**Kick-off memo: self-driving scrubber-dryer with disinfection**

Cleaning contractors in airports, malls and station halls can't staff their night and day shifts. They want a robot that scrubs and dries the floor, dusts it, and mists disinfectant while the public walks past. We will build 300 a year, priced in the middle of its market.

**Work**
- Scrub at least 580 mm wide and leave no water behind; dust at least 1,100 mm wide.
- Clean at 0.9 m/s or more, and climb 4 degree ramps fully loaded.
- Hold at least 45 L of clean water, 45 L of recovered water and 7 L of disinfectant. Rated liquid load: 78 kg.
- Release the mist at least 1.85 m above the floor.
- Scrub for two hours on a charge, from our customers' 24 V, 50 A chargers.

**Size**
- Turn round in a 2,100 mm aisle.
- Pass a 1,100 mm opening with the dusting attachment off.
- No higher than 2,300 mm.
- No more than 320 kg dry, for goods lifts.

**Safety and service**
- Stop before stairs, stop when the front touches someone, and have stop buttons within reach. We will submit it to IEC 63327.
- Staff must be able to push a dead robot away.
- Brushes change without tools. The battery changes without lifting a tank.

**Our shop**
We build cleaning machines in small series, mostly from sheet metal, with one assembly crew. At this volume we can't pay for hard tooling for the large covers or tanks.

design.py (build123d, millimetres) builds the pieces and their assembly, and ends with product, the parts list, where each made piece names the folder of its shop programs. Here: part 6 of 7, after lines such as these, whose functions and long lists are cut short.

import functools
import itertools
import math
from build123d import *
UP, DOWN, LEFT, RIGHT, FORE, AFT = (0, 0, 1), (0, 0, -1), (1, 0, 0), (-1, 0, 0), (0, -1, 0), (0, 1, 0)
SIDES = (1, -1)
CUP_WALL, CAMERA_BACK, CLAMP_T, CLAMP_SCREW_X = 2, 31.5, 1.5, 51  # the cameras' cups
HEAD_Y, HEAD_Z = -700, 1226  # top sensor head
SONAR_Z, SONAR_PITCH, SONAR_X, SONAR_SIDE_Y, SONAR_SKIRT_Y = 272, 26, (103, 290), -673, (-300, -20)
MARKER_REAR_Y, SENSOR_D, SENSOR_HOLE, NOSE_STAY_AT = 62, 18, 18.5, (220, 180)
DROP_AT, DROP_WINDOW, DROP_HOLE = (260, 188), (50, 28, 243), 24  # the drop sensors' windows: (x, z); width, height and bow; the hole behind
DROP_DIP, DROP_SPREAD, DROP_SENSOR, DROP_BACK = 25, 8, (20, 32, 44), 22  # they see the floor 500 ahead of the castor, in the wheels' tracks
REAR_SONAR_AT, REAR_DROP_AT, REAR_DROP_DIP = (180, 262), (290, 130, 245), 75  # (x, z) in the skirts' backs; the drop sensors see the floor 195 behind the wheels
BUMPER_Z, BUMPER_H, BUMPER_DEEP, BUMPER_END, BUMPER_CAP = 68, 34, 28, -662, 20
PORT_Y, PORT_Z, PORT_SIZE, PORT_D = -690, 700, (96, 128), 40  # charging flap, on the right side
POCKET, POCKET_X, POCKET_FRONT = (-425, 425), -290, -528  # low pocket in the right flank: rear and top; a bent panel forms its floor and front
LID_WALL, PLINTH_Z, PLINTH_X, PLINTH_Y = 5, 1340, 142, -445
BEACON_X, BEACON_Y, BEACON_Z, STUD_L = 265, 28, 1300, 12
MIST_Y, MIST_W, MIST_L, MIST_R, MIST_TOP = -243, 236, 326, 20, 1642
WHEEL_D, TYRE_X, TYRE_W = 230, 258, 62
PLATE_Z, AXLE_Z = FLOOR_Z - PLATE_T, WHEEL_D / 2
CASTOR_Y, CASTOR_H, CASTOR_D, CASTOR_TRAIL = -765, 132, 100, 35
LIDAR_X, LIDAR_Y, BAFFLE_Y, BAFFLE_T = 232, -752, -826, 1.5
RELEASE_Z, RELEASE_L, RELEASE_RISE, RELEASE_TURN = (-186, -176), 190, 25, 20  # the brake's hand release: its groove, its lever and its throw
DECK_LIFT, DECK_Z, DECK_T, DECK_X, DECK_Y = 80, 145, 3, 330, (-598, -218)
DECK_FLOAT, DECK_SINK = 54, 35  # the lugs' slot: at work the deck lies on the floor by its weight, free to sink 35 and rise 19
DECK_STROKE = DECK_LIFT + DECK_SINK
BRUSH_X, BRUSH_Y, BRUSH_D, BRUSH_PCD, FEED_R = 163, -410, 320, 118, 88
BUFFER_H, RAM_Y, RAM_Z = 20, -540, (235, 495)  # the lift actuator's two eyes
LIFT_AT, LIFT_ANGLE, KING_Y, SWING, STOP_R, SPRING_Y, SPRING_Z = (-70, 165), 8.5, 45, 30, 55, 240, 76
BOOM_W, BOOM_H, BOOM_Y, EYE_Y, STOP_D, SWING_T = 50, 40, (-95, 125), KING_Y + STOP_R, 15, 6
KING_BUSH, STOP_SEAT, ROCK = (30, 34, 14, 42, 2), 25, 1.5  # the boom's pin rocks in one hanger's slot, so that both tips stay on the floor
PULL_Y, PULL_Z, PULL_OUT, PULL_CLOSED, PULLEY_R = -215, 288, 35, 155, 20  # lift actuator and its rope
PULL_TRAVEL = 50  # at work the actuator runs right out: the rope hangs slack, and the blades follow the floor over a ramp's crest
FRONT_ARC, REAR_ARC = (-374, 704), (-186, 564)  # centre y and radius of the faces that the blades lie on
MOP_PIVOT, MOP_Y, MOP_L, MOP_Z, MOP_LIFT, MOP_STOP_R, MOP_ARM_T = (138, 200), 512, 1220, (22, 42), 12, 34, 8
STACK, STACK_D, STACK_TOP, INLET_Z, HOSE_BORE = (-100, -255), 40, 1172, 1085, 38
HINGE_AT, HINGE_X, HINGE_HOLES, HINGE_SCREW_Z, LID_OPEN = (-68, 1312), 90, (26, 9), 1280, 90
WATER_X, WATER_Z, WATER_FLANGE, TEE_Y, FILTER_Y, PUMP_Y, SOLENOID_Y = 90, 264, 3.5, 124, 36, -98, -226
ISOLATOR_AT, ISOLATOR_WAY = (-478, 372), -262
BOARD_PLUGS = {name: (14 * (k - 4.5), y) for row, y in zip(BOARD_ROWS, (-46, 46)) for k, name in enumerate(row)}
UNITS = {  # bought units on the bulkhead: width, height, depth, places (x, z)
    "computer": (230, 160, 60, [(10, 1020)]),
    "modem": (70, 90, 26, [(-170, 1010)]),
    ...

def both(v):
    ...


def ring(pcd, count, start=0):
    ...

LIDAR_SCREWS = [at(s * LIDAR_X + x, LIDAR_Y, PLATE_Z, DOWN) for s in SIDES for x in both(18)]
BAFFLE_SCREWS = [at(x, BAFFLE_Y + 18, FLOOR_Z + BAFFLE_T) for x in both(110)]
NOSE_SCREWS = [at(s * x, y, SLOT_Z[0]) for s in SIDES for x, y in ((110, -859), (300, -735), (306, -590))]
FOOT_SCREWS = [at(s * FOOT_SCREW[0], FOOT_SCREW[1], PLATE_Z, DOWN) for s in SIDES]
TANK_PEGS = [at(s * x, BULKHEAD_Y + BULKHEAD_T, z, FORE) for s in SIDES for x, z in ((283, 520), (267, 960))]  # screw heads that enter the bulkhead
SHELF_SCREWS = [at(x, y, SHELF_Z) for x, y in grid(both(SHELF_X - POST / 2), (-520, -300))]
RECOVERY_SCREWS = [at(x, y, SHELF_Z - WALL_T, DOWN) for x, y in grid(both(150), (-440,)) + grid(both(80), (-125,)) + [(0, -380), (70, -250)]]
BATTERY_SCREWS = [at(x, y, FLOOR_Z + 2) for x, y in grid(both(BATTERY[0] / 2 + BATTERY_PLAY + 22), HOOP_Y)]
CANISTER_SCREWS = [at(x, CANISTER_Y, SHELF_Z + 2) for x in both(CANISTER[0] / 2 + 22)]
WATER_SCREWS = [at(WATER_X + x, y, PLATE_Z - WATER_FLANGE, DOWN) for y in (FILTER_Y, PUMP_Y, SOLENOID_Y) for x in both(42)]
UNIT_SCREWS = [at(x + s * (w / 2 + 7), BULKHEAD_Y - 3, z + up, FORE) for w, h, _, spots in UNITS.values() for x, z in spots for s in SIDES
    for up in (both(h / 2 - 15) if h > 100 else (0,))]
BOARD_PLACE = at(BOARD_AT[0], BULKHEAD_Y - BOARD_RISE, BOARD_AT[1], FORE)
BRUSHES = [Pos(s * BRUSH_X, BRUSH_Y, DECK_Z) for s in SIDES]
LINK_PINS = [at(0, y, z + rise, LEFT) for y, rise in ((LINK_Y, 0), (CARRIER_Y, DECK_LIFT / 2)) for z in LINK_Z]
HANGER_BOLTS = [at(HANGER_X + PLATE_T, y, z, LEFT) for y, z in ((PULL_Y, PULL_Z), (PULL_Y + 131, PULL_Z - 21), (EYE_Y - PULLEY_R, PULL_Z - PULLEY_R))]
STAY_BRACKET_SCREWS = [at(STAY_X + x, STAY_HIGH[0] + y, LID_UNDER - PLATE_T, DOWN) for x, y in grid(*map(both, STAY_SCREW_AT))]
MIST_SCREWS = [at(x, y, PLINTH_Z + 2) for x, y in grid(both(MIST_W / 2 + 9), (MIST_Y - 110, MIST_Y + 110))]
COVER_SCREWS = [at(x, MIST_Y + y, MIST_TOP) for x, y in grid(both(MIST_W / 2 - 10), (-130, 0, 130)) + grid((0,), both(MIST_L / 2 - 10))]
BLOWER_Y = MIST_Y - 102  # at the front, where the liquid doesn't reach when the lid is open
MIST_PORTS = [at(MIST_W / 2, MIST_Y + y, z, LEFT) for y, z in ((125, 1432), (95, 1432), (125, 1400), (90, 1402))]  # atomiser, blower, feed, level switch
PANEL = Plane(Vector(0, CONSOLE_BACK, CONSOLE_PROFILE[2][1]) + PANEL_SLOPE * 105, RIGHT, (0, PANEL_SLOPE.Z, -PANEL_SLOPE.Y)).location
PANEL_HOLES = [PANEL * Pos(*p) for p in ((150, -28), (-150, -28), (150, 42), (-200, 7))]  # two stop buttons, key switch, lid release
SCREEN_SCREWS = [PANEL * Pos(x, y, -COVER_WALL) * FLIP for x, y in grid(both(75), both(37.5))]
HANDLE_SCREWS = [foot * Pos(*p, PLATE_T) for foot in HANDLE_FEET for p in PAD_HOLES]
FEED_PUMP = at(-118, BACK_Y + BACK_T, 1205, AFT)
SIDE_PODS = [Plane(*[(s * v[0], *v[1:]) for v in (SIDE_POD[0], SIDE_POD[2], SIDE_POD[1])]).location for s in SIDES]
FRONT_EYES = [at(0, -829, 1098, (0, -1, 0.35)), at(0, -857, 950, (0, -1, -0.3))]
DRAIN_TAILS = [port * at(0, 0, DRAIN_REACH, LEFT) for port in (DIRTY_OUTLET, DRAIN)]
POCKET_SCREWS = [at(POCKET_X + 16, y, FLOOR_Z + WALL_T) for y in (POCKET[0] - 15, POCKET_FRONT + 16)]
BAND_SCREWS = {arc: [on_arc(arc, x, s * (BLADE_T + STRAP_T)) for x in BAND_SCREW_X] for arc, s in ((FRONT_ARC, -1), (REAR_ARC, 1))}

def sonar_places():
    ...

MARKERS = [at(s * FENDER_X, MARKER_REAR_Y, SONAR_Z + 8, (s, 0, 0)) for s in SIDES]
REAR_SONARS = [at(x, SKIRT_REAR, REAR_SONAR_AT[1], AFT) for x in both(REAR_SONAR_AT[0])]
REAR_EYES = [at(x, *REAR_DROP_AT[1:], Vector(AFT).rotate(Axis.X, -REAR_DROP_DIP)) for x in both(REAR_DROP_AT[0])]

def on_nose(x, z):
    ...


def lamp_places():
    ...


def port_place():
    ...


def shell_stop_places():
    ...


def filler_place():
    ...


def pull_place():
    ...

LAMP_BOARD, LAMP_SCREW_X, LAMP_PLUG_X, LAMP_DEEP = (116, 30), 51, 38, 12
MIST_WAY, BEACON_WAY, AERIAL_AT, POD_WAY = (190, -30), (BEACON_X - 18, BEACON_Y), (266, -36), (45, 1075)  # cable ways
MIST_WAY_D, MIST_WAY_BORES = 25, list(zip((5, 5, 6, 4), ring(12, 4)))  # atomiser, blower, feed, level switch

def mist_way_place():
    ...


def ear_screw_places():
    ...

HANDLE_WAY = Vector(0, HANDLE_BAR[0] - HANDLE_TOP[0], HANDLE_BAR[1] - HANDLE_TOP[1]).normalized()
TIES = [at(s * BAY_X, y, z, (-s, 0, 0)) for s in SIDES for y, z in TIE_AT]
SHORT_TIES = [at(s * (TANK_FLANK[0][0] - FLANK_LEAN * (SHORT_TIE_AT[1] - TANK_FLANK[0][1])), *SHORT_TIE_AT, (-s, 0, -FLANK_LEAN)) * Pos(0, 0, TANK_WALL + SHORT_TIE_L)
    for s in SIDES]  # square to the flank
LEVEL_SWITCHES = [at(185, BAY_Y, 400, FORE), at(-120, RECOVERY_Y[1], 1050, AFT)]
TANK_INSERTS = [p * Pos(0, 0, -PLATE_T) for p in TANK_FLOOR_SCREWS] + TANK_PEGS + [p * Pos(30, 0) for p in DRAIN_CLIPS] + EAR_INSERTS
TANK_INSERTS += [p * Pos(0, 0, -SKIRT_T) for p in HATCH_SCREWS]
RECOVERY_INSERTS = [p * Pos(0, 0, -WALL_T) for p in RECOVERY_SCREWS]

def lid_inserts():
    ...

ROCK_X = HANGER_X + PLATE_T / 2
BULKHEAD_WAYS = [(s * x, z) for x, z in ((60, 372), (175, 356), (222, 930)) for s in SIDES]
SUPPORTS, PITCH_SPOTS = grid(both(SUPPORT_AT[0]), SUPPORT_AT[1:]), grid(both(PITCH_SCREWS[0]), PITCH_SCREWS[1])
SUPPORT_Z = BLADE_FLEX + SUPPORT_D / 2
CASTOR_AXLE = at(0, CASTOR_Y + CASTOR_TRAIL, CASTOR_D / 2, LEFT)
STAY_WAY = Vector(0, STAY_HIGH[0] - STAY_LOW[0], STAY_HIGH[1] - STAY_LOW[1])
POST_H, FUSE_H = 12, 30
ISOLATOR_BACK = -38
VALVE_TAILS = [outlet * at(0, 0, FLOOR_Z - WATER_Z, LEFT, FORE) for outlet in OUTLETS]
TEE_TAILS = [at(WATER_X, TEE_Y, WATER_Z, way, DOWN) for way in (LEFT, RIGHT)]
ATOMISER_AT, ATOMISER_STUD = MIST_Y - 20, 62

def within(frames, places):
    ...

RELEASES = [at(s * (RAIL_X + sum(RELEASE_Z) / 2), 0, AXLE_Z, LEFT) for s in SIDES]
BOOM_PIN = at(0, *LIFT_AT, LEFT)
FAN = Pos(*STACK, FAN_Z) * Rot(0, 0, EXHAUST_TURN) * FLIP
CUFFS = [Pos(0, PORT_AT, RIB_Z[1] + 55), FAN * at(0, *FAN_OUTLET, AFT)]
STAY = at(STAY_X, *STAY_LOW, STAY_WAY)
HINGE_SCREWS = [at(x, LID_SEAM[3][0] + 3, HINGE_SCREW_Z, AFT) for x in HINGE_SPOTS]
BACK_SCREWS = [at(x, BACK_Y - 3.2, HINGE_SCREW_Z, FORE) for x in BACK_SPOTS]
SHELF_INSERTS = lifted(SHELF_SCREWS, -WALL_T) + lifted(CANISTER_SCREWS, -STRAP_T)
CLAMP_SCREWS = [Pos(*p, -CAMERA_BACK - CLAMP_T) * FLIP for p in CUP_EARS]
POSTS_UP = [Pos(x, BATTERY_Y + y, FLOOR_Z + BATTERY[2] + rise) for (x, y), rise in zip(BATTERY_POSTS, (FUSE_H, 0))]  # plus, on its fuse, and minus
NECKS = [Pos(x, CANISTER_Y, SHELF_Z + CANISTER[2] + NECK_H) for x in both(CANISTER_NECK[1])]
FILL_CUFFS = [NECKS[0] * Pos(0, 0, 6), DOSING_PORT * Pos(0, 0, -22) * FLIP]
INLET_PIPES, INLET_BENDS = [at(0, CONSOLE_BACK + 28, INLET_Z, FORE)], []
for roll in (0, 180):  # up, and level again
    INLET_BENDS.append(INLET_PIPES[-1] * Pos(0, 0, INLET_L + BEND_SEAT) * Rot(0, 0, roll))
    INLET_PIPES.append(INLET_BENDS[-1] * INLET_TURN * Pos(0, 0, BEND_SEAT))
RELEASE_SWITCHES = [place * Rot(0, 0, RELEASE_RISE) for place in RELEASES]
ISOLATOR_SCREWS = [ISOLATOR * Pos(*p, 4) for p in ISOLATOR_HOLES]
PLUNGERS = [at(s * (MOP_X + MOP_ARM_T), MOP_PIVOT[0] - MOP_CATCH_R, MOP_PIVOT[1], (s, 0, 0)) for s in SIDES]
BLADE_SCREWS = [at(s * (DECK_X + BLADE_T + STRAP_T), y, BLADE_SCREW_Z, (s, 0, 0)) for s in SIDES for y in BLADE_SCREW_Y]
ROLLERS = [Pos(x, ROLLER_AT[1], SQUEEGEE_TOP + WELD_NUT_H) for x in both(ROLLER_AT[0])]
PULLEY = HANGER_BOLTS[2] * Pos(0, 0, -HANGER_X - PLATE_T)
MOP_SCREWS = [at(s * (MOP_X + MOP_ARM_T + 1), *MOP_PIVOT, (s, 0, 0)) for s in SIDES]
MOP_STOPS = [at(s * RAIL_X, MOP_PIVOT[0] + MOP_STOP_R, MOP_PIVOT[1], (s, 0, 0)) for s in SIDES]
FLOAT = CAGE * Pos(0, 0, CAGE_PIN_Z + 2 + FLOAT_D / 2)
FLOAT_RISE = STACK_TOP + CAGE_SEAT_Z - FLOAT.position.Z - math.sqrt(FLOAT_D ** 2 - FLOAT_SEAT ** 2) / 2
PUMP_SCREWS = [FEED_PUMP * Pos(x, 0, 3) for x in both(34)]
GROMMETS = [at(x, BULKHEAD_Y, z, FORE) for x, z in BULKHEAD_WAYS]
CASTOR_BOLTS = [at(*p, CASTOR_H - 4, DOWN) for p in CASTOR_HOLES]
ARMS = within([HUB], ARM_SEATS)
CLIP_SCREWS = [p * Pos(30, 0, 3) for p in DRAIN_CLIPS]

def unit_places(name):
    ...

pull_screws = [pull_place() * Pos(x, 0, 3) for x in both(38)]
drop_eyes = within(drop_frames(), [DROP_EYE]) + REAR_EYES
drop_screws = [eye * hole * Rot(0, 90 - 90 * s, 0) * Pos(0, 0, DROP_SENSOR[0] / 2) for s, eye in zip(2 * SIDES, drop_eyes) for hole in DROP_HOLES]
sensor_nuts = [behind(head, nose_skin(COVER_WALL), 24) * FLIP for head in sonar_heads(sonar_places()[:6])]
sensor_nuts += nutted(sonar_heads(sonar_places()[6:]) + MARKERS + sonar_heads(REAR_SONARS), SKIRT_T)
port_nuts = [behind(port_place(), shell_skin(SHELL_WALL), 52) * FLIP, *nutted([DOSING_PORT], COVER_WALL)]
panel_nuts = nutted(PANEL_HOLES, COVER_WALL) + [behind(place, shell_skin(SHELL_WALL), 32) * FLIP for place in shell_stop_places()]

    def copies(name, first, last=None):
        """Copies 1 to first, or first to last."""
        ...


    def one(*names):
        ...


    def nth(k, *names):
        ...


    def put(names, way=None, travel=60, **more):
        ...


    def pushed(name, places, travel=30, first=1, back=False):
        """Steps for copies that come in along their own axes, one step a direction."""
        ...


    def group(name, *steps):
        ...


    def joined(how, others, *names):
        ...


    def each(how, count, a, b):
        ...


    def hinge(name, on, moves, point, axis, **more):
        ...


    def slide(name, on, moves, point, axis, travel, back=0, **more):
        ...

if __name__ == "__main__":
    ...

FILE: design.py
    NAMED_SIDES = (("left", 1, 1), ("right", -1, 2))
    PULL_STROKE = (EYE_Y - LIFT_AT[0]) * math.sin(math.radians(LIFT_ANGLE))
    PULL_SINK = PULL_TRAVEL - PULL_OUT
    joints = [
        *[hinge(f"{side} wheel", "frame", f"{side} wheel", (s * (TYRE_X + TYRE_W / 2), 0, AXLE_Z), LEFT) for side, s, _ in NAMED_SIDES],
        *[hinge(f"{side} rotor", "frame", f"{side} rotor", (s * 115, 0, AXLE_Z), LEFT) for side, s, _ in NAMED_SIDES],
        *[hinge(f"{side} release", "frame", f"{side} release", RELEASES[k - 1].position, RIGHT, range=[0, RELEASE_TURN], holds_by=nth(k, "Brake release", "Brake body"))
            for side, _, k in NAMED_SIDES],
        hinge("castor swivel", "frame", "castor fork", (0, CASTOR_Y, CASTOR_H - 14), UP),
        hinge("castor wheels", "castor fork", "castor wheels", CASTOR_AXLE.position, LEFT),
        hinge("deck actuator pivot", "frame", "deck actuator", (0, RAM_Y, RAM_Z[1]), LEFT),
        slide("deck lift", "deck actuator", "deck rod", (0, RAM_Y, RAM_Z[0]), DOWN, DECK_STROKE),
        hinge("lower links", "frame", "lower links", LINK_PINS[0].position, LEFT),
        hinge("upper links", "frame", "upper links", LINK_PINS[1].position, LEFT),
        hinge("deck pivot", "upper links", "deck", LINK_PINS[3].position, LEFT),
        {**slide("deck float", "deck", "deck pin", (0, RAM_Y, RAM_Z[0]), DOWN, DECK_FLOAT, holds_by="load", after={"deck lift": DECK_LIFT}), "type": "turn-slide",
            "about": list(LEFT)},  # the floor lifts the deck off its pin
        *[hinge(f"{side} brush", "deck", f"{side} brush", BRUSHES[k - 1].position, UP) for side, _, k in NAMED_SIDES],
        slide("squeegee lift", "frame", "squeegee rod", (0, PULL_Y + PULL_CLOSED, PULL_Z), FORE, PULL_STROKE, PULL_SINK),
        hinge("rope pulley", "frame", "rope pulley", PULLEY.position, LEFT),
        hinge("squeegee rock", "frame", "boom pin", (-ROCK_X, *LIFT_AT), AFT, range=[-ROCK, ROCK], holds_by="load", after={"squeegee lift": PULL_STROKE / 2}),
        hinge("boom", "boom pin", "boom", BOOM_PIN.position, LEFT),
        hinge("squeegee swing", "boom", "squeegee", (0, KING_Y, LIFT_AT[1]), UP, range=[-SWING, SWING]),
        *[hinge(f"{side} roller", "squeegee", f"{side} roller", ROLLERS[k - 1].position, UP) for side, _, k in NAMED_SIDES],
        *[hinge(f"{side} support", "squeegee", f"{side} support", (*SUPPORTS[k - 1], SUPPORT_Z), LEFT) for side, _, k in NAMED_SIDES],
        hinge("mop", "frame", "mop", (0, *MOP_PIVOT), LEFT, range=[0, MOP_LIFT], holds_by="hand"),
        hinge("suction fan", "frame", "fan rotor", FAN.position, UP),
        slide("float", "frame", "float", FLOAT.position, UP, FLOAT_RISE, holds_by="load"),
        hinge("lid", "frame", "lid", (0, *HINGE_AT), RIGHT, range=[0, LID_OPEN], holds_by=["Gas spring-1", "Gas spring rod-1"]),
        hinge("gas spring pivot", "frame", "gas spring rod", STAY.position, LEFT),
        {"name": "gas spring", "type": "slide", "on": "gas spring rod", "moves": "gas spring", "at": list(STAY.position), "axis": list(STAY_WAY.normalized())},
    ]

    HANGERS = one("Slotted hanger", "Hanger")
    INSERTS = {"Clean tank": copies("Tank insert", len(TANK_INSERTS)), "Recovery tank": copies("Recovery insert", len(RECOVERY_INSERTS)),
        "Lid": copies("Lid insert", len(lid_inserts()))}
    joins = [
        *joined("weld", "Chassis plate-1", *copies("Rail", 2), *copies("Cross tube", 2), *copies("Axle plate", 2), *copies("Castor cheek", 2), *HANGERS,
            *copies("Bumper post", 4), "Bulkhead-1", *copies("Rack side", 2), *copies("Rack post", 2), "Battery stop-1", *copies("Nose stay", 2),
            *copies("Drop sensor bracket", 2), *copies("Rear drop bracket", 2)),
        *joined("weld", "Cross tube-1", *copies("Rail", 2), *copies("Castor cheek", 2)), *joined("weld", "Cross tube-2", *copies("Rail", 2), *HANGERS),
        *joined("weld", "Rack doubler-1", "Rack side-1", "Rack post-1"), *joined("weld", "Gas spring bracket-1", *copies("Gas spring lug", 2)),
        *joined("weld", "Castor seat-1", *copies("Castor cheek", 2)), *joined("weld", "Bumper plate-1", *copies("Bumper post", 4)),
        *joined("weld", "Bulkhead-1", *copies("Upper lug", 2), *copies("Rack side", 2), "Drip roof-1"),
        *each("weld", 2, "Rack post", "Rack side"), *joined("weld", "Pulley guard-1", *HANGERS), *joined("weld", "Shelf-1", *copies("Fan boss", 3)),
        *each("weld", 2, "Shell weld nut", "Shell foot"), *each("weld", 2, "Axle plate", "Rail"), *each("weld", 2, "Shelf rail", "Rack side"),
        *joined("weld", "Back plate-1", *copies("Rack side", 2), *copies("Console stay", 2)), *each("weld", 2, "Console pad", "Console stay"),
        *joined("weld", "Handle-1", *copies("Handle lug", 2)), *each("weld", 2, "Handle foot", "Handle lug"), *joined("weld", "Canister shelf-1", *copies("Shelf rail", 2)),
        *joined("weld", "Deck carrier-1", *copies("Lower lug", 2)), ["Kingpin-1", "Swing plate-1", "weld"],
        *joined("weld", "Squeegee top-1", *one("Front rib", "Rear rib", "Suction port"), *copies("Squeegee weld nut", 4)),
        *joined("weld", "Mop frame-1", *copies("Mop arm", 2)), *joined("weld", "Mist box floor-1", *one("Mist box front", "Mist box rear"), *copies("Weld stud", 2)),
        *joined("weld", "Mist box rim-1", *one("Mist box front", "Mist box rear")), ["Mist box front-1", "Mist box rear-1", "weld"],
        *joined("weld", "Clean tank-1", "Drain socket-2", "Filler neck-1", *copies("Outlet socket", 2)), ["Drain socket-1", "Recovery tank-1", "weld"],  # spin welds
        *joined("weld", "Clean tank-1", *copies("Tank tie", len(TIES)), *copies("Short tank tie", 2)), ["Battery pad-1", "Battery stop-1", "glue"],
        *[[f"Bearing outer ring-{k}", f"Bearing housing-{(k + 1) // 2}", "press"] for k in range(1, 5)],
        *[[f"Bearing inner ring-{k}", f"Wheel shaft-{(k + 1) // 2}", "press"] for k in range(1, 5)],
        *each("press", 2, "Shaft seal", "Bearing housing"), *each("glue", 2, "Encoder magnet", "Drive rotor"), *each("glue", 2, "Tyre", "Wheel"),
        *each("press", 2, "Cap ring", "Wheel"), *each("press", 2, "Cap ring", "Hub cap"),
        *each("press", 2, "Brake disc", "Drive rotor"),  # its hub is keyed to the shaft
        *[[f"Hub magnet-{k}", f"{name}-{(k + 2) // 3}", how] for k in range(1, 7) for name, how in (("Brush hub", "glue"), ("Brush plate", "magnet"))],
        *[[f"Link bush-{k}", f"Deck link-{(k + 1) // 2}", "press"] for k in range(1, 9)],
        *joined("press", "Squeegee boom-1", *copies("Boom bush", 2), *copies("Kingpin bush", 2)),
        *[[f"{name}-1", insert, "weld"] for name, inserts in INSERTS.items() for insert in inserts],  # spin welds
        *[[f"Shelf insert-{k}", f"Shelf rail-{(k + 1) // 2}", "crimp"] for k in range(1, 5)], *joined("crimp", "Canister shelf-1", *copies("Shelf insert", 5, 6)),
        # the tanks' grommets are buttoned into their holes, and hoses are stretched over their tails
        *joined("press", "Recovery tank-1", *one("Inlet grommet", "Relief grommet", "Switch grommet")), ["Port grommet-1", "Clean tank-1", "press"],
        *joined("glue", "Inlet bend-1", *copies("Inlet pipe", 2)), *joined("glue", "Inlet bend-2", *copies("Inlet pipe", 2, 3)),
        ["Fill hose cuff-1", "Canister cap-1", "press"], ["Fill hose cuff-2", "Disinfectant filler-1", "press"], *each("clamp", 2, "Fill hose clamp", "Fill hose cuff"),
        ["Inlet pipe-3", "Inlet grommet-1", "press"], ["Relief valve-1", "Relief grommet-1", "press"], ["Level switch-1", "Port grommet-1", "press"],
        ["Level switch-2", "Switch grommet-1", "press"], *joined("glue", "Stack pipe-1", "Tank connector-1", "Return bend-1"),
        *joined("glue", "Float cage-1", "Return bend-1", "Cage pin-1"), ["Float screen-1", "Float cage-1", "snap"],
        ["Inlet elbow-1", "Inlet pipe-1", "press"], ["Elbow clamp-1", "Inlet elbow-1", "clamp"], ["Fan seal-1", "Suction fan-1", "glue"],
        ["Hose cuff-1", "Suction port-1", "press"], ["Hose cuff-2", "Suction fan-1", "press"],
        ["Terminal boot-1", "Terminal fuse-1", "press"], ["Terminal boot-2", "Battery-1", "press"],
        ["Clean drain hose-1", "Drain spigot-2", "press"], *joined("press", "Dirty drain hose-1", "Drain spigot-1", "Drain plug-1"),
        *joined("clamp", "Clean drain hose-1", "Hose clip-1", "Drain hose clamp-2"), *joined("clamp", "Dirty drain hose-1", "Hose holder-1", "Drain hose clamp-1"),
        *[[f"Water hose clamp-{k}", f"Water hose-{(k + 1) // 2}", "clamp"] for k in range(1, 7)],
        *joined("press", "Water hose-3", "Outlet tee-1", "Water filter-1"),
        *[join for side, _, k in NAMED_SIDES for name in one(f"{side.title()} outlet hose") for join in (
            *joined("press", name, "Outlet tee-1", f"Outlet valve-{k}"), *joined("clamp", name, f"Water hose clamp-{6 + k}", f"Water hose clamp-{8 + k}"))],
        *joined("press", "Water pump-1", *copies("Water hose", 2)), ["Water hose-1", "Water filter-1", "press"], ["Water hose-2", "Solenoid valve-1", "press"],
        *joined("snap", "Bulkhead-1", *copies("Grommet", 6), "Isolator grommet-1"), ["Hose grommet-1", "Rack side-2", "snap"], ["Console grommet-1", "Console-1", "snap"],
        ["Shelf grommet-1", "Canister shelf-1", "snap"], ["Chassis grommet-1", "Chassis plate-1", "snap"],
        *joined("glue", "Bumper edge-1", "Bumper plate-1", *copies("Bumper cap", 2)), ["Mouth seal-1", "Recovery tank-1", "press"],
        *joined("glue", "Nose-1", *copies("Drop window", 2)),
        *joined("glue", "Front shell-1", "Face panel-1", *copies("Shell foot", 2), *copies("Shell lug", 2)),
        *joined("glue", "Face panel-1", *one("Badge", "Camera pod", "Crown"), *copies("Lamp holder", 4)), *each("glue", 4, "Lamp lens", "Lamp holder"),
        *joined("glue", "Camera pod-1", *copies("Camera window", 2), *copies("Camera cup", 2)),
        *joined("glue", "Console-1", *one("Left side pod", "Right side pod", "Left corner cap", "Right corner cap")),
        *joined("glue", "Left side pod-1", "Pod window-1", "Camera cup-3"), *joined("glue", "Right side pod-1", "Pod window-2", "Camera cup-4"),
        *joined("glue", "Mast-1", "Mast socket-1", "Nozzle hub-1"), *joined("glue", "Nozzle hub-1", *copies("Nozzle arm", 4)),
    ]

    def drive_steps(k):
        out = (LEFT, RIGHT)[k - 1]
        inward = [-v for v in out]
        rings = lambda j: nth(2 * k - 2 + j, "Bearing outer ring", "Bearing inner ring")
        return [
            group(f"gear motor {k}", put(nth(k, "Drive motor", "Drive rotor", "Drive output")), put(nth(k, "Brake body", "Brake disc", "Brake release", "Release switch"), inward),
                put(copies("Brake screw", 3 * k - 2, 3 * k), inward),
                put(nth(k, "Encoder magnet"), inward), put(nth(k, "Encoder"), inward), put(copies("Encoder screw", 2 * k - 1, 2 * k), inward)),
            group(f"hub {k}", put(nth(k, "Bearing housing")), put(rings(1), inward), put(nth(k, "Bearing spacer"), out), put(rings(2), out),
                put(nth(k, "Wheel shaft"), out, 110),
                put(nth(k, "Shaft circlip"), inward), put(nth(k, "Shaft seal"), out), put(nth(k, "Motor key", "Wheel key"), UP, 10)),
            put([f"@gear motor {k}"], path=[[8 * inward[0], 0, 0], [0, 0, -200]]), put([f"@hub {k}"], out),
            *[put(copies("Drive bolt", 4 * k - j - 1, 4 * k - j), path=[[32 * inward[0], 0, 0], [0, (1 - j) * 40 * out[0], 0], [0, 0, -200]]) for j in (2, 0)],
        ]

    def wheel_steps(k):
        out = (LEFT, RIGHT)[k - 1]
        return [group(f"wheel {k}", put(nth(k, "Wheel")), put(nth(k, "Tyre"), out, 80)), put([f"@wheel {k}"], out, 100),
            *[put(nth(k, name), out) for name in ("Wheel washer", "Wheel bolt")],
                group(f"cap {k}", put(nth(k, "Hub cap")), put(nth(k, "Cap ring"), in_place="opened")), put([f"@cap {k}"], out)]

    def lamp_steps(k):
        way = Plane(lamp_places()[k - 1]).z_dir
        return [group(f"lamp {k}", put(nth(k, "Lamp holder")), put(nth(k, "Lamp lens"), way), put(nth(k, "Lamp board"), -way),
            put(copies("Lamp screw", 2 * k - 1, 2 * k), -way)), put([f"@lamp {k}"], AFT, 40)]

    def camera_steps(eyes, first):
        return [step for name in ("Camera cup", "Depth camera", "Camera clamp") for step in pushed(name, eyes, 90, first, back=True)] + pushed("Camera screw",
            within(eyes, CLAMP_SCREWS), 30, 2 * first - 1)

    def eye_steps(k):
        return [put([f"Actuator washer-{2 * k - 1}"], LEFT, 10), put(nth(k, "Actuator bolt"), LEFT, 50), put([f"Actuator washer-{2 * k}"], RIGHT, 15),
            put(nth(k, "Actuator nut"), RIGHT, 15)]

    def sensor_steps(name, places, first, nuts):
        """In from outside; their nuts from behind."""
        return pushed(name, places, 30, first) + pushed("Sensor nut", [sensor_nuts[k - 1] for k in nuts], 22, nuts[0])

    def sideways(*names, travel=60):
        return [put(nth(k, name), way, travel) for name in names for k, way in ((1, LEFT), (2, RIGHT))]

    order = [
        # the frame is welded and coated
        put(one("Chassis plate")), put(copies("Rail", 2), DOWN), put(copies("Cross tube", 2), DOWN), put(copies("Axle plate", 2), DOWN),
        put(copies("Castor cheek", 2), DOWN), put(one("Castor seat"), DOWN), put(HANGERS, DOWN), put(one("Pulley guard"), DOWN),
        put(copies("Nose stay", 2) + copies("Drop sensor bracket", 2) + copies("Rear drop bracket", 2), DOWN),
        put(copies("Bumper post", 4), DOWN), put(one("Bumper plate"), DOWN), put(one("Bulkhead"), UP), put(one("Drip roof"), UP),
        put(copies("Upper lug", 2), AFT), put(one("Battery stop"), UP), put(copies("Rack side", 2), UP), put(copies("Rack post", 2), UP), put(one("Rack doubler"), LEFT),
        put(copies("Shelf rail", 2), UP), put(one("Canister shelf"), UP), put(one("Back plate"), UP),
        put(copies("Console stay", 2), AFT), put(copies("Console pad", 2), AFT), put(copies("Shelf insert", len(SHELF_INSERTS)), UP),
        # squeegee lift, water line and running gear
        put(one("Squeegee actuator", "Squeegee actuator rod"), DOWN, 100), put(copies("Actuator spacer", 2), FORE, 40),
        put(one("Rope pulley"), path=[[0, -62, 0], [0, 0, -100]]), *pushed("Hanger bolt", HANGER_BOLTS, 75), put(copies("Hanger nut", 3), RIGHT, 15),
        *[put(one(name), path=[way, [0, 0, -200]]) for name, way in (("Rope eye", [0, 20, 0]), ("Rope bolt", [52, 0, 0]), ("Rope nut", [-32, 0, 0]))],
        group("water line", put(one("Water pump")), put(["Water hose-1"], AFT), put(["Water hose-2"], FORE), put(copies("Water hose clamp", 2), AFT),
            put(copies("Water hose clamp", 3, 4), FORE),
            put(one("Water filter"), AFT), put(one("Solenoid valve"), FORE), put(["Water hose-3"], AFT), put(copies("Water hose clamp", 5, 6), AFT), put(one("Outlet tee"), AFT)),
        put(["@water line"], DOWN, 300), *pushed("Water screw", WATER_SCREWS, 300),
        *drive_steps(1), *drive_steps(2), put(one("Castor plate", "Castor fork", "Castor wheels"), DOWN, 140), *pushed("Castor bolt", CASTOR_BOLTS, 140),
        group("swing", put(one("Swing plate")), put(one("Kingpin"), UP), put(copies("Pitch screw", 4), UP), put(copies("Pitch nut", 4), UP)),
        group("boom", put(one("Squeegee boom")), *sideways("Boom bush"), put(["Kingpin bush-1"], DOWN), put(["Kingpin bush-2"], UP), put(one("Swing stop pin"), DOWN),
            put(one("Stop pin washer"), UP), put(one("Rope ball"), UP), put(one("Rope screw"), UP), put(one("Centring spring"), DOWN),
            put(["@swing"], DOWN, 140), put(one("Kingpin washer"), UP), put(one("Kingpin screw"), UP), put(one("Spring screw"), UP), put(one("Spring nut"), DOWN)),
        put(["@boom"], path=[[0, 0, -3], [0, 300, 0]]), put(one("Boom pin"), RIGHT, 75), put(copies("Boom clip", 2), FORE, 20),
        *[group(f"support {k}", put(nth(k, "Support fork", "Support wheel")), put(nth(k, "Support nut"), UP)) for k in (1, 2)], put(["@support 1", "@support 2"], DOWN),
        put(copies("Support nut", 3, 4), UP),
        # brush deck
        group("carrier", put(one("Deck carrier")), put(copies("Lower lug", 2), UP)),
        *[group(f"brush hub {k}", put(nth(k, "Brush hub")), *[put(copies(name, 3 * k - 2, 3 * k), DOWN) for name in ("Hub magnet", "Drive screw")]) for k in (1, 2)],
        group("deck", put(one("Deck")), *[put(nth(k, "Brush motor", "Brush shaft"), UP) for k in (1, 2)], put(copies("Brush motor bolt", 8), DOWN),
            put(copies("Brush key", 2), LEFT, 10),
            put(["@brush hub 1", "@brush hub 2"], DOWN), put(copies("Hub washer", 2), DOWN), put(copies("Hub bolt", 2), DOWN), put(copies("Water nozzle", 2), UP),
            put(copies("Nozzle nut", 2), DOWN),
            *sideways("Side blade", "Blade strap"), *pushed("Blade screw", BLADE_SCREWS), *pushed("Blade nut", BLADE_SCREWS, back=True),
            put(copies("Deck buffer", 4), UP), put(copies("Deck screw", 4), DOWN),
            put(["@carrier"], UP), put(copies("Buffer screw", 4), UP), put(one("Deck actuator", "Deck actuator rod"), UP), *eye_steps(1)),
        put(["@deck"], DOWN, 500), *eye_steps(2),
        *[group(f"link {k}", put(nth(k, "Deck link")), put(copies("Link bush", 2 * k - 1, 2 * k), (RIGHT, LEFT)[1 - k % 2])) for k in range(1, 5)],
        put(["@link 1", "@link 3"], LEFT, 20), put(["@link 2", "@link 4"], RIGHT, 20), put(copies("Link pin", 4), LEFT, 155), put(copies("Link clip", 8), FORE, 15),
        # electrics in the dry bay
        *pushed("Grommet", GROMMETS), put(one("Isolator grommet"), FORE), put([*one("Computer", "Modem", "Safety relay", "Charge relay", "Fan driver", "Contactor", "Main fuse", "Branch fuses", "Return bar"),
            *copies("Motor driver", 2), *copies("Converter", 2)], FORE),

        *pushed("Unit screw", UNIT_SCREWS), put(copies("Standoff", 4), FORE), put(one("Control board"), FORE), put(copies("Board screw", 4), FORE),
        put(copies("Lidar", 2), UP), *pushed("Lidar screw", LIDAR_SCREWS), put(copies("Drop sensor", 2), DOWN), put(copies("Drop sensor", 3, 4), DOWN),
        *pushed("Drop sensor screw", drop_screws),
        put(one("Slot baffle"), UP), *pushed("Baffle screw", BAFFLE_SCREWS),
        # battery bay and suction
        put(one("Battery pad"), AFT), put(copies("Battery strap", 2), UP), *pushed("Battery screw", BATTERY_SCREWS), put(one("Hose grommet"), RIGHT),
        put(one("Shelf grommet"), UP), put(one("Chassis grommet"), UP),
        group("isolator", put(one("Isolator panel")), put(one("Isolator"), RIGHT), *pushed("Isolator screw", ISOLATOR_SCREWS)),
        put(["@isolator"], UP), *pushed("Panel screw", POCKET_SCREWS, 110),
        group("stack", put(one("Float cage")), put(one("Float ball"), DOWN), put(one("Cage pin"), LEFT, 65), put(one("Float screen"), DOWN, 140),
            put(one("Return bend"), UP), put(one("Stack pipe"), DOWN), put(one("Tank connector"), DOWN), put(one("Connector gasket"), DOWN)),
        group("shelf", put(one("Shelf")), put(copies("Fan boss", 3), DOWN)),
        group("fan", put(one("Suction fan", "Suction fan rotor")), put(one("Fan seal"), UP), *pushed("Hose cuff", CUFFS[1:], first=2)),
        group("recovery", put(one("Recovery tank")), *pushed("Recovery insert", RECOVERY_INSERTS), put(["Drain socket-1"], DOWN),
            put(one("Switch grommet", "Inlet grommet", "Relief grommet"), AFT), put(["Level switch-2", "Relief valve-1"], AFT, 70),
            put(["@stack"], UP, 560), put(one("Connector nut"), DOWN), put(one("Spray plate"), path=[[0, -30, 0], [0, 0, 240]]),
            put(copies("Spray plate washer", 2), AFT), put(copies("Spray plate screw", 2), AFT),
            put(["Spray plate nut-1"], path=[[0, -35, 0], [0, 0, 160]]), put(["Spray plate nut-2"], path=[[0, -35, 0], [0, 0, 80]]),
            put(["@shelf"], DOWN), put(copies("Recovery spacer", 6), DOWN), *pushed("Recovery screw", RECOVERY_SCREWS), put(copies("Fan buffer", 3), DOWN),
            put(["@fan"], DOWN), put(copies("Fan screw", 3), DOWN)),
        put(["@recovery"], UP, 800), *pushed("Shelf screw", SHELF_SCREWS),
        put(["Drain spigot-1"], path=[[0, 0, -40], [280, 0, 0], [0, 800, 0]]),
        put(["Drain hose clamp-1"], path=[list(Plane(DRAIN_TAILS[0]).z_dir * 22), [0, 0, -60], [320, 0, 0], [0, 800, 0]]), put(one("Dirty drain hose"), in_place="threaded"),
        group("inlet", put(one("Inlet pipe")), *[step for k in (1, 2) for step in pushed("Inlet bend", [INLET_PIPES[k - 1]], first=k) + pushed("Inlet pipe", [INLET_PIPES[k]], first=k + 1)]),
        put(["@inlet"], AFT, 80),
        group("basket", put(one("Debris basket")), put(one("Basket screw"), LEFT)), put(["@basket"], path=[[0, -36, 0], [0, 0, 220]]), put(one("Mouth seal"), UP),
        put(one("Disinfectant canister"), AFT, 130), put(one("Canister strap"), path=[[0, 0, 22], [0, 200, 0]]), *pushed("Canister screw", CANISTER_SCREWS),
        put(one("Canister cap"), UP), put(one("Fill hose cuff"), UP), put(one("Fill hose clamp"), UP),
        put(one("Canister lance"), UP, 290), put(one("Feed pump"), AFT), *pushed("Feed pump screw", PUMP_SCREWS),
        # nose and front shell
        group("nose", put(one("Nose")), *sensor_steps("Sonar", sonar_places()[:6], 1, range(1, 13)), *pushed("Drop window", on_nose(*DROP_AT))),
        put(copies("Nose spacer", 6), UP), put(["@nose"], FORE, 380), *pushed("Nose screw", NOSE_SCREWS), *pushed("Nose stay screw", on_nose(*NOSE_STAY_AT)),
        put(one("Bumper edge"), FORE, 260), put(copies("Bumper cap", 2), AFT, 20),
        group("pod", put(one("Camera pod")), *camera_steps(FRONT_EYES, 1), *pushed("Camera window", FRONT_EYES)),
        *[lamp_steps(k)[0] for k in range(1, 5)],
        *[group(f"foot {k}", put(nth(k, "Shell foot")), put(nth(k, "Shell weld nut"), UP, 10)) for k in (1, 2)],
        group("front", put(one("Front shell")), put(one("Face panel"), AFT, 350), put(one("Badge"), FORE), *[lamp_steps(k)[1] for k in range(1, 5)], put(["@pod"], FORE),
            put(one("Crown"), (0, -1, 1)), put(one("Sensor head"), UP), put(copies("Head screw", 2), DOWN, 100),
            *pushed("Charging socket", [port_place()], 45), *pushed("Port nut", port_nuts[:1], 45),
            *pushed("Stop button", shell_stop_places(), 45, 3), *pushed("Panel nut", panel_nuts[4:], 45, 5), put(["@foot 1", "@foot 2", *copies("Shell lug", 2)], AFT, 130)),
        put(copies("Peg collar", 2), FORE), put(copies("Peg screw", 2), FORE),
        put(["@front"], path=[[0, 0, 24], [0, -2, 46], [0, -400, 0]]), *pushed("Shell screw", FOOT_SCREWS, 20),
        # lid, clean tank, skirts and console
        group("clevis", put(one("Gas spring bracket")), put(copies("Gas spring lug", 2), DOWN)),
        group("lid", put(one("Lid")), *pushed("Lid insert", lid_inserts()), *pushed("Lid pull", [pull_place()]), *pushed("Pull screw", pull_screws),
            put(["@clevis"], DOWN), *pushed("Bracket screw", STAY_BRACKET_SCREWS)),
        *[put(nth(k, "Hinge lid leaf", "Hinge frame leaf"), UP) for k in (1, 2)], *pushed("Back screw", BACK_SCREWS),
        put(["@lid"], UP, 150), *pushed("Hinge screw", HINGE_SCREWS), put(one("Gas spring", "Gas spring rod"), FORE, 90),
        *[put(one(name), path=[[0, -70, 0], [150, 0, 0]]) for name in ("Pivot nut", "Gas spring nut")], put(one("Gas spring bolt", "Clevis pin"), LEFT, 110),
        put(one("Clevis clip"), path=[[0, -40, 0], [150, 0, 0]]),
        group("tank", put(one("Clean tank")), *pushed("Tank insert", TANK_INSERTS), *pushed("Tank peg", TANK_PEGS), put(["Drain socket-2"], AFT),
            *pushed("Tank tie", TIES, 90), *pushed("Short tank tie", SHORT_TIES, 90), put(copies("Outlet socket", 2), DOWN),
            *pushed("Filler neck", [filler_place()]), *pushed("Filler cap", [filler_place()]),
            put(one("Port grommet"), FORE), put(["Level switch-1"], FORE, 70)),
        put(["@tank"], AFT, 800),
        *[put(copies(name, 3 * k - 2, 3 * k), path=[[0, 0, -20], [s * 90, 0, 0]]) for name in ("Tank spacer", "Tank screw") for _, s, k in NAMED_SIDES],
        put(copies("Outlet valve", 2), DOWN, 300), *pushed("Water hose clamp", TEE_TAILS + VALVE_TAILS, 15, 7), put(one("Left outlet hose", "Right outlet hose"), in_place="threaded"),
        put(one("Hose holder"), path=[[0, 0, 62], [-60, 0, 0]]), put(one("Drain plug"), path=[[0, 0, 22], [-60, 0, 0]]),
        *[step for side, s, k in NAMED_SIDES for step in (
            group(f"{side} front skirt", put(one(f"{side.title()} front skirt")),
                *sensor_steps("Sonar", [sonar_places()[4 + 2 * k]], 5 + 2 * k, range(9 + 4 * k, 11 + 4 * k))),
            group(f"{side} skirt", put(one(f"{side.title()} skirt")), *sensor_steps("Sonar", [sonar_places()[5 + 2 * k]], 6 + 2 * k, range(11 + 4 * k, 13 + 4 * k)),
                *sensor_steps("Marker lamp", [MARKERS[k - 1]], k, [20 + k]), *sensor_steps("Rear sonar", [REAR_SONARS[k - 1]], k, [21 + 2 * k, 22 + 2 * k])),
            put([f"@{side} front skirt", f"@{side} skirt"], (s, 0, 0), 150), put(copies("Skirt screw", 4 * k - 3, 4 * k), path=[[0, 0, -145], [s * 90, 0, 0]]))],
        put(copies("Console ear", 2), AFT), put(copies("Ear screw", 2), AFT),
        *[group(f"{side} pod", put(one(f"{side.title()} side pod")), *camera_steps([SIDE_PODS[k - 1]], 2 + k), *pushed("Pod window", [SIDE_PODS[k - 1]], first=k))
            for side, _, k in NAMED_SIDES],
        group("console", put(one("Console")), *pushed("Console grommet", [mist_way_place()]), *pushed("Touch screen", [PANEL]),
            *pushed("Screen screw", SCREEN_SCREWS, 15), put([*copies("Stop button", 2), *one("Key switch", "Lid release", "Disinfectant filler")], Plane(PANEL).z_dir),
            *pushed("Panel nut", PANEL_HOLES, 45, back=True), *pushed("Port nut", port_nuts[1:], 60, 2), *pushed("Fill hose cuff", FILL_CUFFS[1:], first=2),
            *pushed("Fill hose clamp", FILL_CUFFS[1:], 35, 2), put(["@left pod"], LEFT), put(["@right pod"], RIGHT),
            put(one("Left corner cap"), (1, 0, 1)), put(one("Right corner cap"), (-1, 0, 1)), put(one("Beacon", "Aerial"), UP), put(copies("Stud nut", 2), DOWN, 80)),
        put(["@console"], AFT, 340), *pushed("Console screw", ear_screw_places()),
        group("handle", put(one("Handle")), put(copies("Handle lug", 2), FORE), put(copies("Handle foot", 2), FORE)),
        put(["@handle"], HANDLE_WAY), *pushed("Handle screw", HANDLE_SCREWS, 65),
        put(one("Elbow clamp"), AFT), put(one("Inlet elbow"), AFT), put(["Drain spigot-2"], AFT), put(["Drain hose clamp-2"], UP),
        put(one("Hose clip"), AFT), *pushed("Clip screw", CLIP_SCREWS, 15), put(one("Clean drain hose"), path=[[0, 0, 35], [0, 60, 0]]),
        # the battery slides in through the tank's back, and comes out the same way
        group("battery", put(one("Battery")), put(one("Terminal fuse"), UP), put(copies("Terminal boot", 2), UP)), put(["@battery"], AFT, 700),
        group("battery clamp", put(one("Battery clamp")), put(copies("Battery foot", 2), FORE), put(copies("Battery foot nut", 2), AFT)),
        put(["@battery clamp"], AFT, 130), put(copies("Battery clamp bolt", 2), UP), put(one("Battery hatch"), AFT), put(copies("Hatch screw", 4), AFT),
        # mist module
        group("mist cover", put(one("Mist box cover")), put(one("Mast socket", "Mist blower"), DOWN), put(copies("Socket screw", 8), UP)),
        group("mist box", put(one("Mist box floor")), put(copies("Weld stud", 2), UP), put(one("Mist box front"), UP), put(one("Mist box rear"), UP),
            put(one("Mist box rim"), UP), put(one("Atomiser"), UP, 320),
            put(copies("Atomiser nut", 2), UP), put([*copies("Mist box gland", 2), *one("Feed gland", "Basin switch")], LEFT, 70), put(copies("Gland nut", 4), RIGHT, 70),
            put(one("Mist box gasket"), UP), put(copies("Gasket spacer", 8), UP), put(["@mist cover"], UP), *pushed("Cover screw", COVER_SCREWS)),
        put(["@mist box"], UP), *pushed("Mist box screw", MIST_SCREWS),
        group("mast", put(one("Mast")), put(one("Nozzle hub"), UP), *pushed("Nozzle arm", ARMS)), put(["@mast"], UP),
        # wheels, brushes, squeegee and mop
        *wheel_steps(1), *wheel_steps(2), *[put(nth(k, "Brush block", "Brush plate", "Bristles"), DOWN) for k in (1, 2)],
        group("squeegee", put(one("Squeegee top")), put(one("Front rib", "Rear rib"), DOWN), put(one("Suction port"), UP), put(copies("Squeegee weld nut", 2), DOWN),
            put(copies("Squeegee weld nut", 3, 4), UP), put(one("Hose cuff"), UP),
            put(one("Front blade", "Rear blade"), DOWN), put(one("Front band", "Rear band"), DOWN),
            *pushed("Band screw", BAND_SCREWS[FRONT_ARC] + BAND_SCREWS[REAR_ARC]), put(copies("End roller", 2), UP), put(copies("Roller screw", 2), UP)),
        put(["@squeegee"], AFT, 250), put(copies("Squeegee knob", 2), UP),
        group("mop", put(one("Mop frame")), put(copies("Mop arm", 2), UP), *pushed("Mop plunger", PLUNGERS), put(one("Mop sleeve", "Mop fringe"), in_place="tied")),
        put(["@mop"], AFT, 120), *pushed("Mop pivot screw", MOP_SCREWS, 26), *pushed("Mop stop screw", MOP_STOPS, 18),
    ]

    # ------------------------------------------------------------ cables and hoses

    def cable(d, finish, *runs):
        """A run is a line of points on the frame, or (body, points); its corners are rounded, and between two runs the cable flexes."""
        through = []
        for body, points in (run if isinstance(run, tuple) else ("frame", run) for run in runs):
            points = [Vector(p) for p in points]
            legs = [b - a for a, b in zip(points, points[1:])]
            spots = [(points[0], legs[0])]
            for corner, a, b in zip(points[1:], legs, legs[1:]):
                cut = min(max(3.4 * d * math.tan(math.radians(a.get_angle(b) / 2)), 2 * d), 0.98 * (corner - spots[-1][0]).length,
                    (0.98 if b is legs[-1] else 0.6) * b.length)
                spots += [(corner - a.normalized() * cut, a), (corner + b.normalized() * cut, b)]
            through += [[body, [round(v, 1) for v in p], [round(v, 3) for v in way.normalized()]] for p, way in spots + [(points[-1], legs[-1])]]
        return {"d": d, "finish": finish, "through": through}

    def lead(place, z, length, x=0):
        """A point on a part's axis, and one so far behind it."""
        return [(place * Pos(x, 0, z - back)).position for back in (0, length)]

    def plug(name, x, k=0):
        """Into the plug row under a unit; onto the front of fuse holder and return bar."""
        (_, h, deep, _), place = UNITS[name], unit_places(name)[k]
        return [(place * Pos(*p)).position for p in ([(x, 0, deep)] if h < 50 else [(x, -h / 2 - 6, 14), (x, -h / 2 - 36, 14)])]

    def header(name, x=0):
        return [(BOARD_PLACE * Pos(*BOARD_PLUGS[name], 1.6) * Pos(x, 0)).position]

    lanes = itertools.cycle(range(-660, -730, -6))

    def bay(start, end):
        """Forward into the dry bay, across it, and back."""
        y, a, b = next(lanes), Vector(start[-1]), Vector(end[-1])
        return [*start, (a.X, y, a.Z), (b.X, y, b.Z), *end[::-1]]

    def grommet(start, k, slot, y):
        """Through one of a grommet's eight places, as far as y."""
        x, z = (a + b for a, b in zip(BULKHEAD_WAYS[k], [*ring(19, 7), (0, 0)][slot]))
        return bay(start, [(x, y, z)])

    def onward(run, *points):
        """Goes on to points; None keeps a coordinate."""
        for p in points:
            run = [*run, tuple(old if new is None else new for old, new in zip(run[-1], p))]
        return run

    def forward(start, *points):
        return onward(start, (None, next(lanes), None), *points)

    def to_axle(start, k, slot, y, end):
        s = SIDES[k]
        return onward(grommet(start, 2 + k, slot, -500), (s * (198 + 2 * slot), -400, None), (None, y, None), (None, None, end[2]), (s * end[0], None, None),
            (None, end[1], None))

    def to_console(start, k, slot, y, z):
        """Along the recovery tank's side, and up behind it."""
        return onward(grommet(start, 4 + k, slot, -530), (SIDES[k] * 216, -420, 820 + 10 * slot), (None, y, None), (None, None, z))

    def to_nose(start, x, y, z):
        return onward(start, (None, y, None), (x, None, 460), (None, None, z))

    def through_console(bore):
        return [(mist_way_place() * Pos(*MIST_WAY_BORES[bore][1], z)).position for z in (-30, 35)]

    def to_mist(start, slot, bore):
        way = through_console(bore)
        return onward(to_console(start, 0, slot, way[0].Y, 1170), (way[0].X, None, 1230)) + way

    def hop(a, b, z, length, x):
        """From the back of one sensor or lamp to the back of the next."""
        first, second = (min((lead(here, z, length, side) for side in both(x)), key=lambda run: (run[0] - there.position).length) for here, there in ((a, b), (b, a)))
        return first + second[::-1]

    RED, WIRE, HOSE = "#b02018 rubber", "black rubber", "#26282a rubber"
    SIGNAL, TUBE = "#8a8c90 rubber", "#d8dcdc plastic"
    DRIVERS = [("motor driver", 0), ("motor driver", 1), ("fan driver", 0)]  # wheels, brushes, suction
    CONVERTERS = [("converter", 0), ("converter", 1)]
    sonars, lamp_chain = sonar_places(), [lamp_places()[k] for k in (3, 1, 0, 2)]
    atomiser_gland, blower_gland, feed_gland = (port.position for port in MIST_PORTS[:3])
    plus, minus, lance = *(Vector(post.position) + (0, 0, POST_H) for post in POSTS_UP), NECKS[1].position + (0, 0, 14)

    # Rails
    #   Each 24 V rail has the battery's 20 to 29.2 V; the boards are laid out for the upper figure
    #   24 V battery, 200 Ah: a 150 A fuse on the plus post, the isolator in the minus lead, then the 125 A fuse (16 mm2): contactor and charge relay
    #   24 V charging, 50 A fuse (10 mm2): the socket is dead until the charger's pilot closes the charge relay, whose second contact trips the safety relay
    #   24 V keyed, 7.5 A fuse: through the key switch to the safety relay, both converters, drop sensors, rear sonars and release switches, and the control board's logic and lamps, 5.5 A
    #   24 V switched, through contactor and branch fuses: wheel driver 2 x 28 A peak (60 A), brush driver 2 x 32 A (70 A), fan driver 21 A (30 A), control board 15 A (20 A)
    #   12 V 8 A from converter 1: computer, and through it lidars, sensor head, cameras and screen; from converter 2: modem. 5 V on the board: sonars
    # Wheel driver: both wheel motors, their brakes (24 V, 0.6 A) and encoders (5 V). Brush driver: both brush motors. Fan driver: suction motor.
    # Control board: both actuators (3 A) and the feed pump (H-bridges); water pump, solenoid, atomiser, blower, lamps, markers and beacon (low-side switches);
    #   each switch has its own fuse, and the bridges limit their current. It reads the level switches, the sonars and the safety relay, and talks CAN to computer and drivers.
    #   A TVS array at each of its two CAN plugs clamps both lines to ground
    #   After misting, the feed pump runs backward and empties the basin into the canister.
    # Stop buttons and pilot open the safety relay. It drops the contactor: motors and mist stop, and the brakes close; their levers free the wheels for pushing.
    #   The release switches open it too, so the robot can't drive until both levers are back.
    # Bumper and front drop sensors open its second output, the wheel driver's forward inhibit: the robot brakes, and can only back away.
    # Rear sonars and rear drop sensors open its third output, the reverse inhibit. The driver holds reversing to 0.3 m/s, from which the robot stops in 60 mm.
    cables = [
        cable(9, RED, onward(grommet(plug("main fuse", -36), 0, 6, -525), (plus.X, None, 625), (None, plus.Y, None), (None, None, plus.Z))),
        cable(9, WIRE, onward([minus], (None, None, 600), (-200, None, None), (None, ISOLATOR_AT[0], 440), (None, None, ISOLATOR_AT[1]), (POCKET_X - ISOLATOR_BACK, None, None))),
        cable(9, WIRE, bay(plug("return bar", -38), [(ISOLATOR_WAY, ISOLATOR_AT[0] - 12, ISOLATOR_AT[1])])),
        cable(9, RED, bay(plug("main fuse", -20), plug("charge relay", 9))),
        *[cable(7, finish, forward(start, (-205, None, PORT_Z - 100 + 2 * side)) + lead(port_place(), -36, 60, side)[::-1])
            for start, side, finish in ((plug("charge relay", 0), 9, RED), (plug("return bar", -6), -9, WIRE))],
        cable(4, SIGNAL, forward(plug("charge relay", -8), (-235, None, PORT_Z - 50)) + lead(port_place(), -36, 30)[::-1]),
        cable(4, SIGNAL, bay(plug("charge relay", -13), plug("safety relay", -8))),
        cable(8, RED, bay(plug("main fuse", -6), plug("contactor", 22))),
        cable(8, RED, bay(plug("contactor", 4), plug("branch fuses", 40))),
        *[cable(7, RED, bay(plug("branch fuses", 20 - 16 * j), plug(name, -36, k))) for j, (name, k) in enumerate(DRIVERS)],
        *[cable(7, WIRE, bay(plug("return bar", 26 - 10 * j), plug(name, -26, k))) for j, (name, k) in enumerate(DRIVERS)],
        cable(5, RED, bay(plug("branch fuses", -30), header("supply", -2.5))), cable(5, WIRE, bay(plug("return bar", -22), header("supply", 2.5))),
        *[cable(4, RED, bay(plug("safety relay", -22 - 8 * k), plug(name, -22, k))) for name, k in CONVERTERS],
        cable(4, RED, bay(plug("safety relay", -38), header("keyed"))),
        *[cable(4, WIRE, bay(plug("return bar", -26 - 3 * j), plug(name, -14, k))) for j, (name, k) in enumerate([*CONVERTERS, ("safety relay", 0)])],
        *[cable(5, SIGNAL, bay(a, b)) for a, b in (
            (plug("converter", 15), plug("computer", -100)), (plug("converter", 15, 1), plug("modem", -18)), (plug("modem", 0), plug("computer", -85)),
            (plug("computer", -70), header("computer")),
            (header("drivers"), plug("motor driver", -10)), (plug("motor driver", 0), plug("motor driver", -10, 1)), (plug("motor driver", 0, 1), plug("fan driver", 0)),
            (plug("safety relay", 0), plug("contactor", -25)), (plug("safety relay", 10), header("stop")), (plug("safety relay", 5), plug("motor driver", 9)))],

        *[cable(8, WIRE, to_axle(plug("motor driver", 20 + 12 * k), k, 1, -98, (80, -40, AXLE_Z))) for k in (0, 1)],
        *[cable(4, WIRE, to_axle(plug("motor driver", 46 + 8 * k), k, 2, -76, (65, -38, AXLE_Z))) for k in (0, 1)],
        *[cable(4, SIGNAL, to_axle(plug("motor driver", 64 + 8 * k), k, 3, -62, (29, -18, AXLE_Z))) for k in (0, 1)],
        *[cable(4, SIGNAL, to_axle(plug("safety relay", 48 + 4 * s), k, 7, -54, tuple((RELEASE_SWITCHES[0] * Pos(52, 26)).position))) for k, s in enumerate(SIDES)],
        *[cable(8, WIRE, onward(grommet(plug("motor driver", 30 + 14 * k, 1), 2 + k, 5, -525), (None, None, 200), (s * 225, None, None)),
            ("deck", [(s * 250, BRUSH_Y, 240), (s * (BRUSH_X + 60), BRUSH_Y, 240)])) for k, s in enumerate(SIDES)],
        cable(7, WIRE, onward(grommet(plug("fan driver", 25), 1, 1, -505), (None, None, 625), (STACK[0], -380, None), (None, STACK[1] - 44, None))),
        cable(5, WIRE, onward(grommet(header("deck"), 0, 3, -502), (None, None, RAM_Z[1] + 45)),
            ("deck actuator", [(0, RAM_Y + 38, RAM_Z[1] + 15), (0, RAM_Y + 38, RAM_Z[1] - 14)])),
        cable(5, WIRE, onward(grommet(header("squeegee"), 3, 6, -500), (None, None, 304), (-90, -440, None), (None, -270, None), (0, None, PULL_Z - 38),
            (None, PULL_Y + 14, None))),
        cable(4, WIRE, onward(grommet(header("water pump"), 2, 0, -500), (214, -400, None), (None, -88, None), (None, None, WATER_Z), (WATER_X + 35, None, None))),
        cable(4, WIRE, onward(grommet(header("solenoid"), 2, 6, -500), (None, None, 304), (202, -440, None), (None, SOLENOID_Y, None), (None, None, 245),
            (WATER_X + 22, None, None))),
        cable(4, SIGNAL, grommet(header("clean level"), 2, 4, -500) + lead(LEVEL_SWITCHES[0], 11, -420)[::-1]),

        *[cable(5, SIGNAL, forward(plug("computer", -50 + 12 * k), (s * LIDAR_X, -660, 430), (None, None, 331), (None, LIDAR_Y + 35, None)))
            for k, s in enumerate(SIDES)],
        *[cable(5, SIGNAL, onward(plug("computer", -20 + 12 * k), (None, -690, None)) + lead(eye, -CAMERA_BACK, 75)[::-1]) for k, eye in enumerate(FRONT_EYES)],
        cable(5, SIGNAL, onward(plug("computer", 10), (None, HEAD_Y, None), (0, None, 1100), (None, None, HEAD_Z - 10))),
        cable(4, WIRE, onward(header("lamps"), (None, -720, None)) + lead(lamp_chain[0], -LAMP_DEEP - 1.6, 60, -LAMP_PLUG_X)[::-1]),
        *[cable(4, WIRE, hop(a, b, -LAMP_DEEP - 1.6, 60, LAMP_PLUG_X)) for a, b in zip(lamp_chain, lamp_chain[1:])],
        *[cable(4, SIGNAL, to_nose(header("sonars", 2 * s), s * 120, -705, SONAR_Z) + lead(sonars[2 * k], -20, 50, -s * SONAR_PITCH / 2)[::-1])
            for k, s in enumerate(SIDES)],
        *[cable(4, SIGNAL, hop(sonars[a], sonars[b], -20, 55 if b < 6 else 16, SONAR_PITCH / 2)) for chain in ((0, 1, 4, 6, 7), (2, 3, 5, 8, 9))
            for a, b in zip(chain, chain[1:])],
        *[cable(4, WIRE, onward(to_nose(header("markers", s), s * 160, -685, 258), (s * 282, -640, None), (None, 20, None)) + lead(MARKERS[k], -16, 30)[::-1])
            for k, s in enumerate(SIDES)],
        *[cable(4, SIGNAL, to_nose(plug("safety relay", 16 + 2 * s), s * 150, -712, 250) + lead(eye, -DROP_SENSOR[2], 25)[::-1]) for s, eye in zip(SIDES, drop_eyes)],
        *[cable(4, SIGNAL, onward(to_nose(plug("safety relay", 61 + 3 * s), s * 132, -690, 302), (s * REAR_DROP_AT[0], -655, None)) + lead(eye, -DROP_SENSOR[2], 15)[::-1])
            for s, eye in zip(SIDES, REAR_EYES)],
        *[cable(4, SIGNAL, onward(to_nose(plug("safety relay", -54 + 4 * s), s * 142, -668, 267), (s * 280, -648, None), (None, 70, None), (s * 250, 134, REAR_SONAR_AT[1]))
            + lead(sonar, -20, 14, s * SONAR_PITCH / 2)[::-1]) for s, sonar in zip(SIDES, REAR_SONARS)],
        cable(4, SIGNAL, onward(to_nose(plug("safety relay", 23), 170, -675, BUMPER_Z + 10), (317, None, None))),

        *[cable(5, SIGNAL, onward(to_console(plug("computer", 30 + 12 * k), k, 0, POD_WAY[0], POD_WAY[1]), (s * 280, None, None)) + lead(SIDE_PODS[k], -CAMERA_BACK,
            0)[:1]) for k, s in enumerate(SIDES)],
        cable(6, SIGNAL, onward(to_console(plug("computer", 60), 0, 1, -16, 1170), (70, None, None), (None, 55, 1185)) + lead(PANEL, 0, 50)[::-1]),
        cable(4, WIRE, onward(to_console(header("beacon"), 0, 2, BEACON_Y, 1190), (BEACON_WAY[0], None, 1240), (None, None, BEACON_Z))),
        cable(3, WIRE, onward(to_console(plug("modem", 18), 0, 3, -10, 1130), (AERIAL_AT[0], None, 1170), (*AERIAL_AT, 1205), (None, None, BEACON_Z - STUD_L))),
        cable(5, SIGNAL, onward(to_console(plug("safety relay", 28), 1, 1, 44, 1150), (-152, None, None)) + lead(PANEL_HOLES[0], -42, 30, 5)[::-1]),
        cable(5, SIGNAL, hop(*PANEL_HOLES[:2], -42, 40, 5)),
        *[cable(5, SIGNAL, onward(plug("safety relay", -54 + 10 * s), (None, -650, None), (s * 205, None, None)) + lead(stop, -42, 30)[::-1])
            for s, stop in zip(SIDES, shell_stop_places())],
        cable(4, RED, onward(to_console(plug("main fuse", 16), 1, 5, 8, 1180), (-152, None, None)) + lead(PANEL_HOLES[2], -42, 30, 5)[::-1]),
        cable(4, RED, onward(to_console(plug("safety relay", 36), 1, 2, 18, 1180), (-152, None, None)) + lead(PANEL_HOLES[2], -42, 30, -5)[::-1]),
        cable(4, WIRE, onward(to_console(header("feed pump"), 1, 3, -10, 1165), (-155, None, None), (None, None, FEED_PUMP.position.Z), (FEED_PUMP.position.X - 18, None, None))),
        cable(4, SIGNAL, onward(to_console(header("canister level"), 1, 6, -20, 1075), (lance.X - 14, lance.Y - 8, None), (None, None, lance.Z))),
        cable(4, SIGNAL, to_console(header("dirty level"), 1, 4, -40, 1060) + lead(LEVEL_SWITCHES[1], 11, -29)[::-1]),
        cable(5, WIRE, to_mist(header("atomiser"), 4, 0),
            ("lid", onward([atomiser_gland + (50, 0, 0)], (30, None, None), (None, ATOMISER_AT + 72, None), (None, None, PLINTH_Z + 38)))),
        cable(5, WIRE, to_mist(header("blower"), 5, 1), ("lid", onward([blower_gland + (50, 0, 0)], (70, None, None), (None, BLOWER_Y, MIST_TOP - 18), (30, None, None)))),
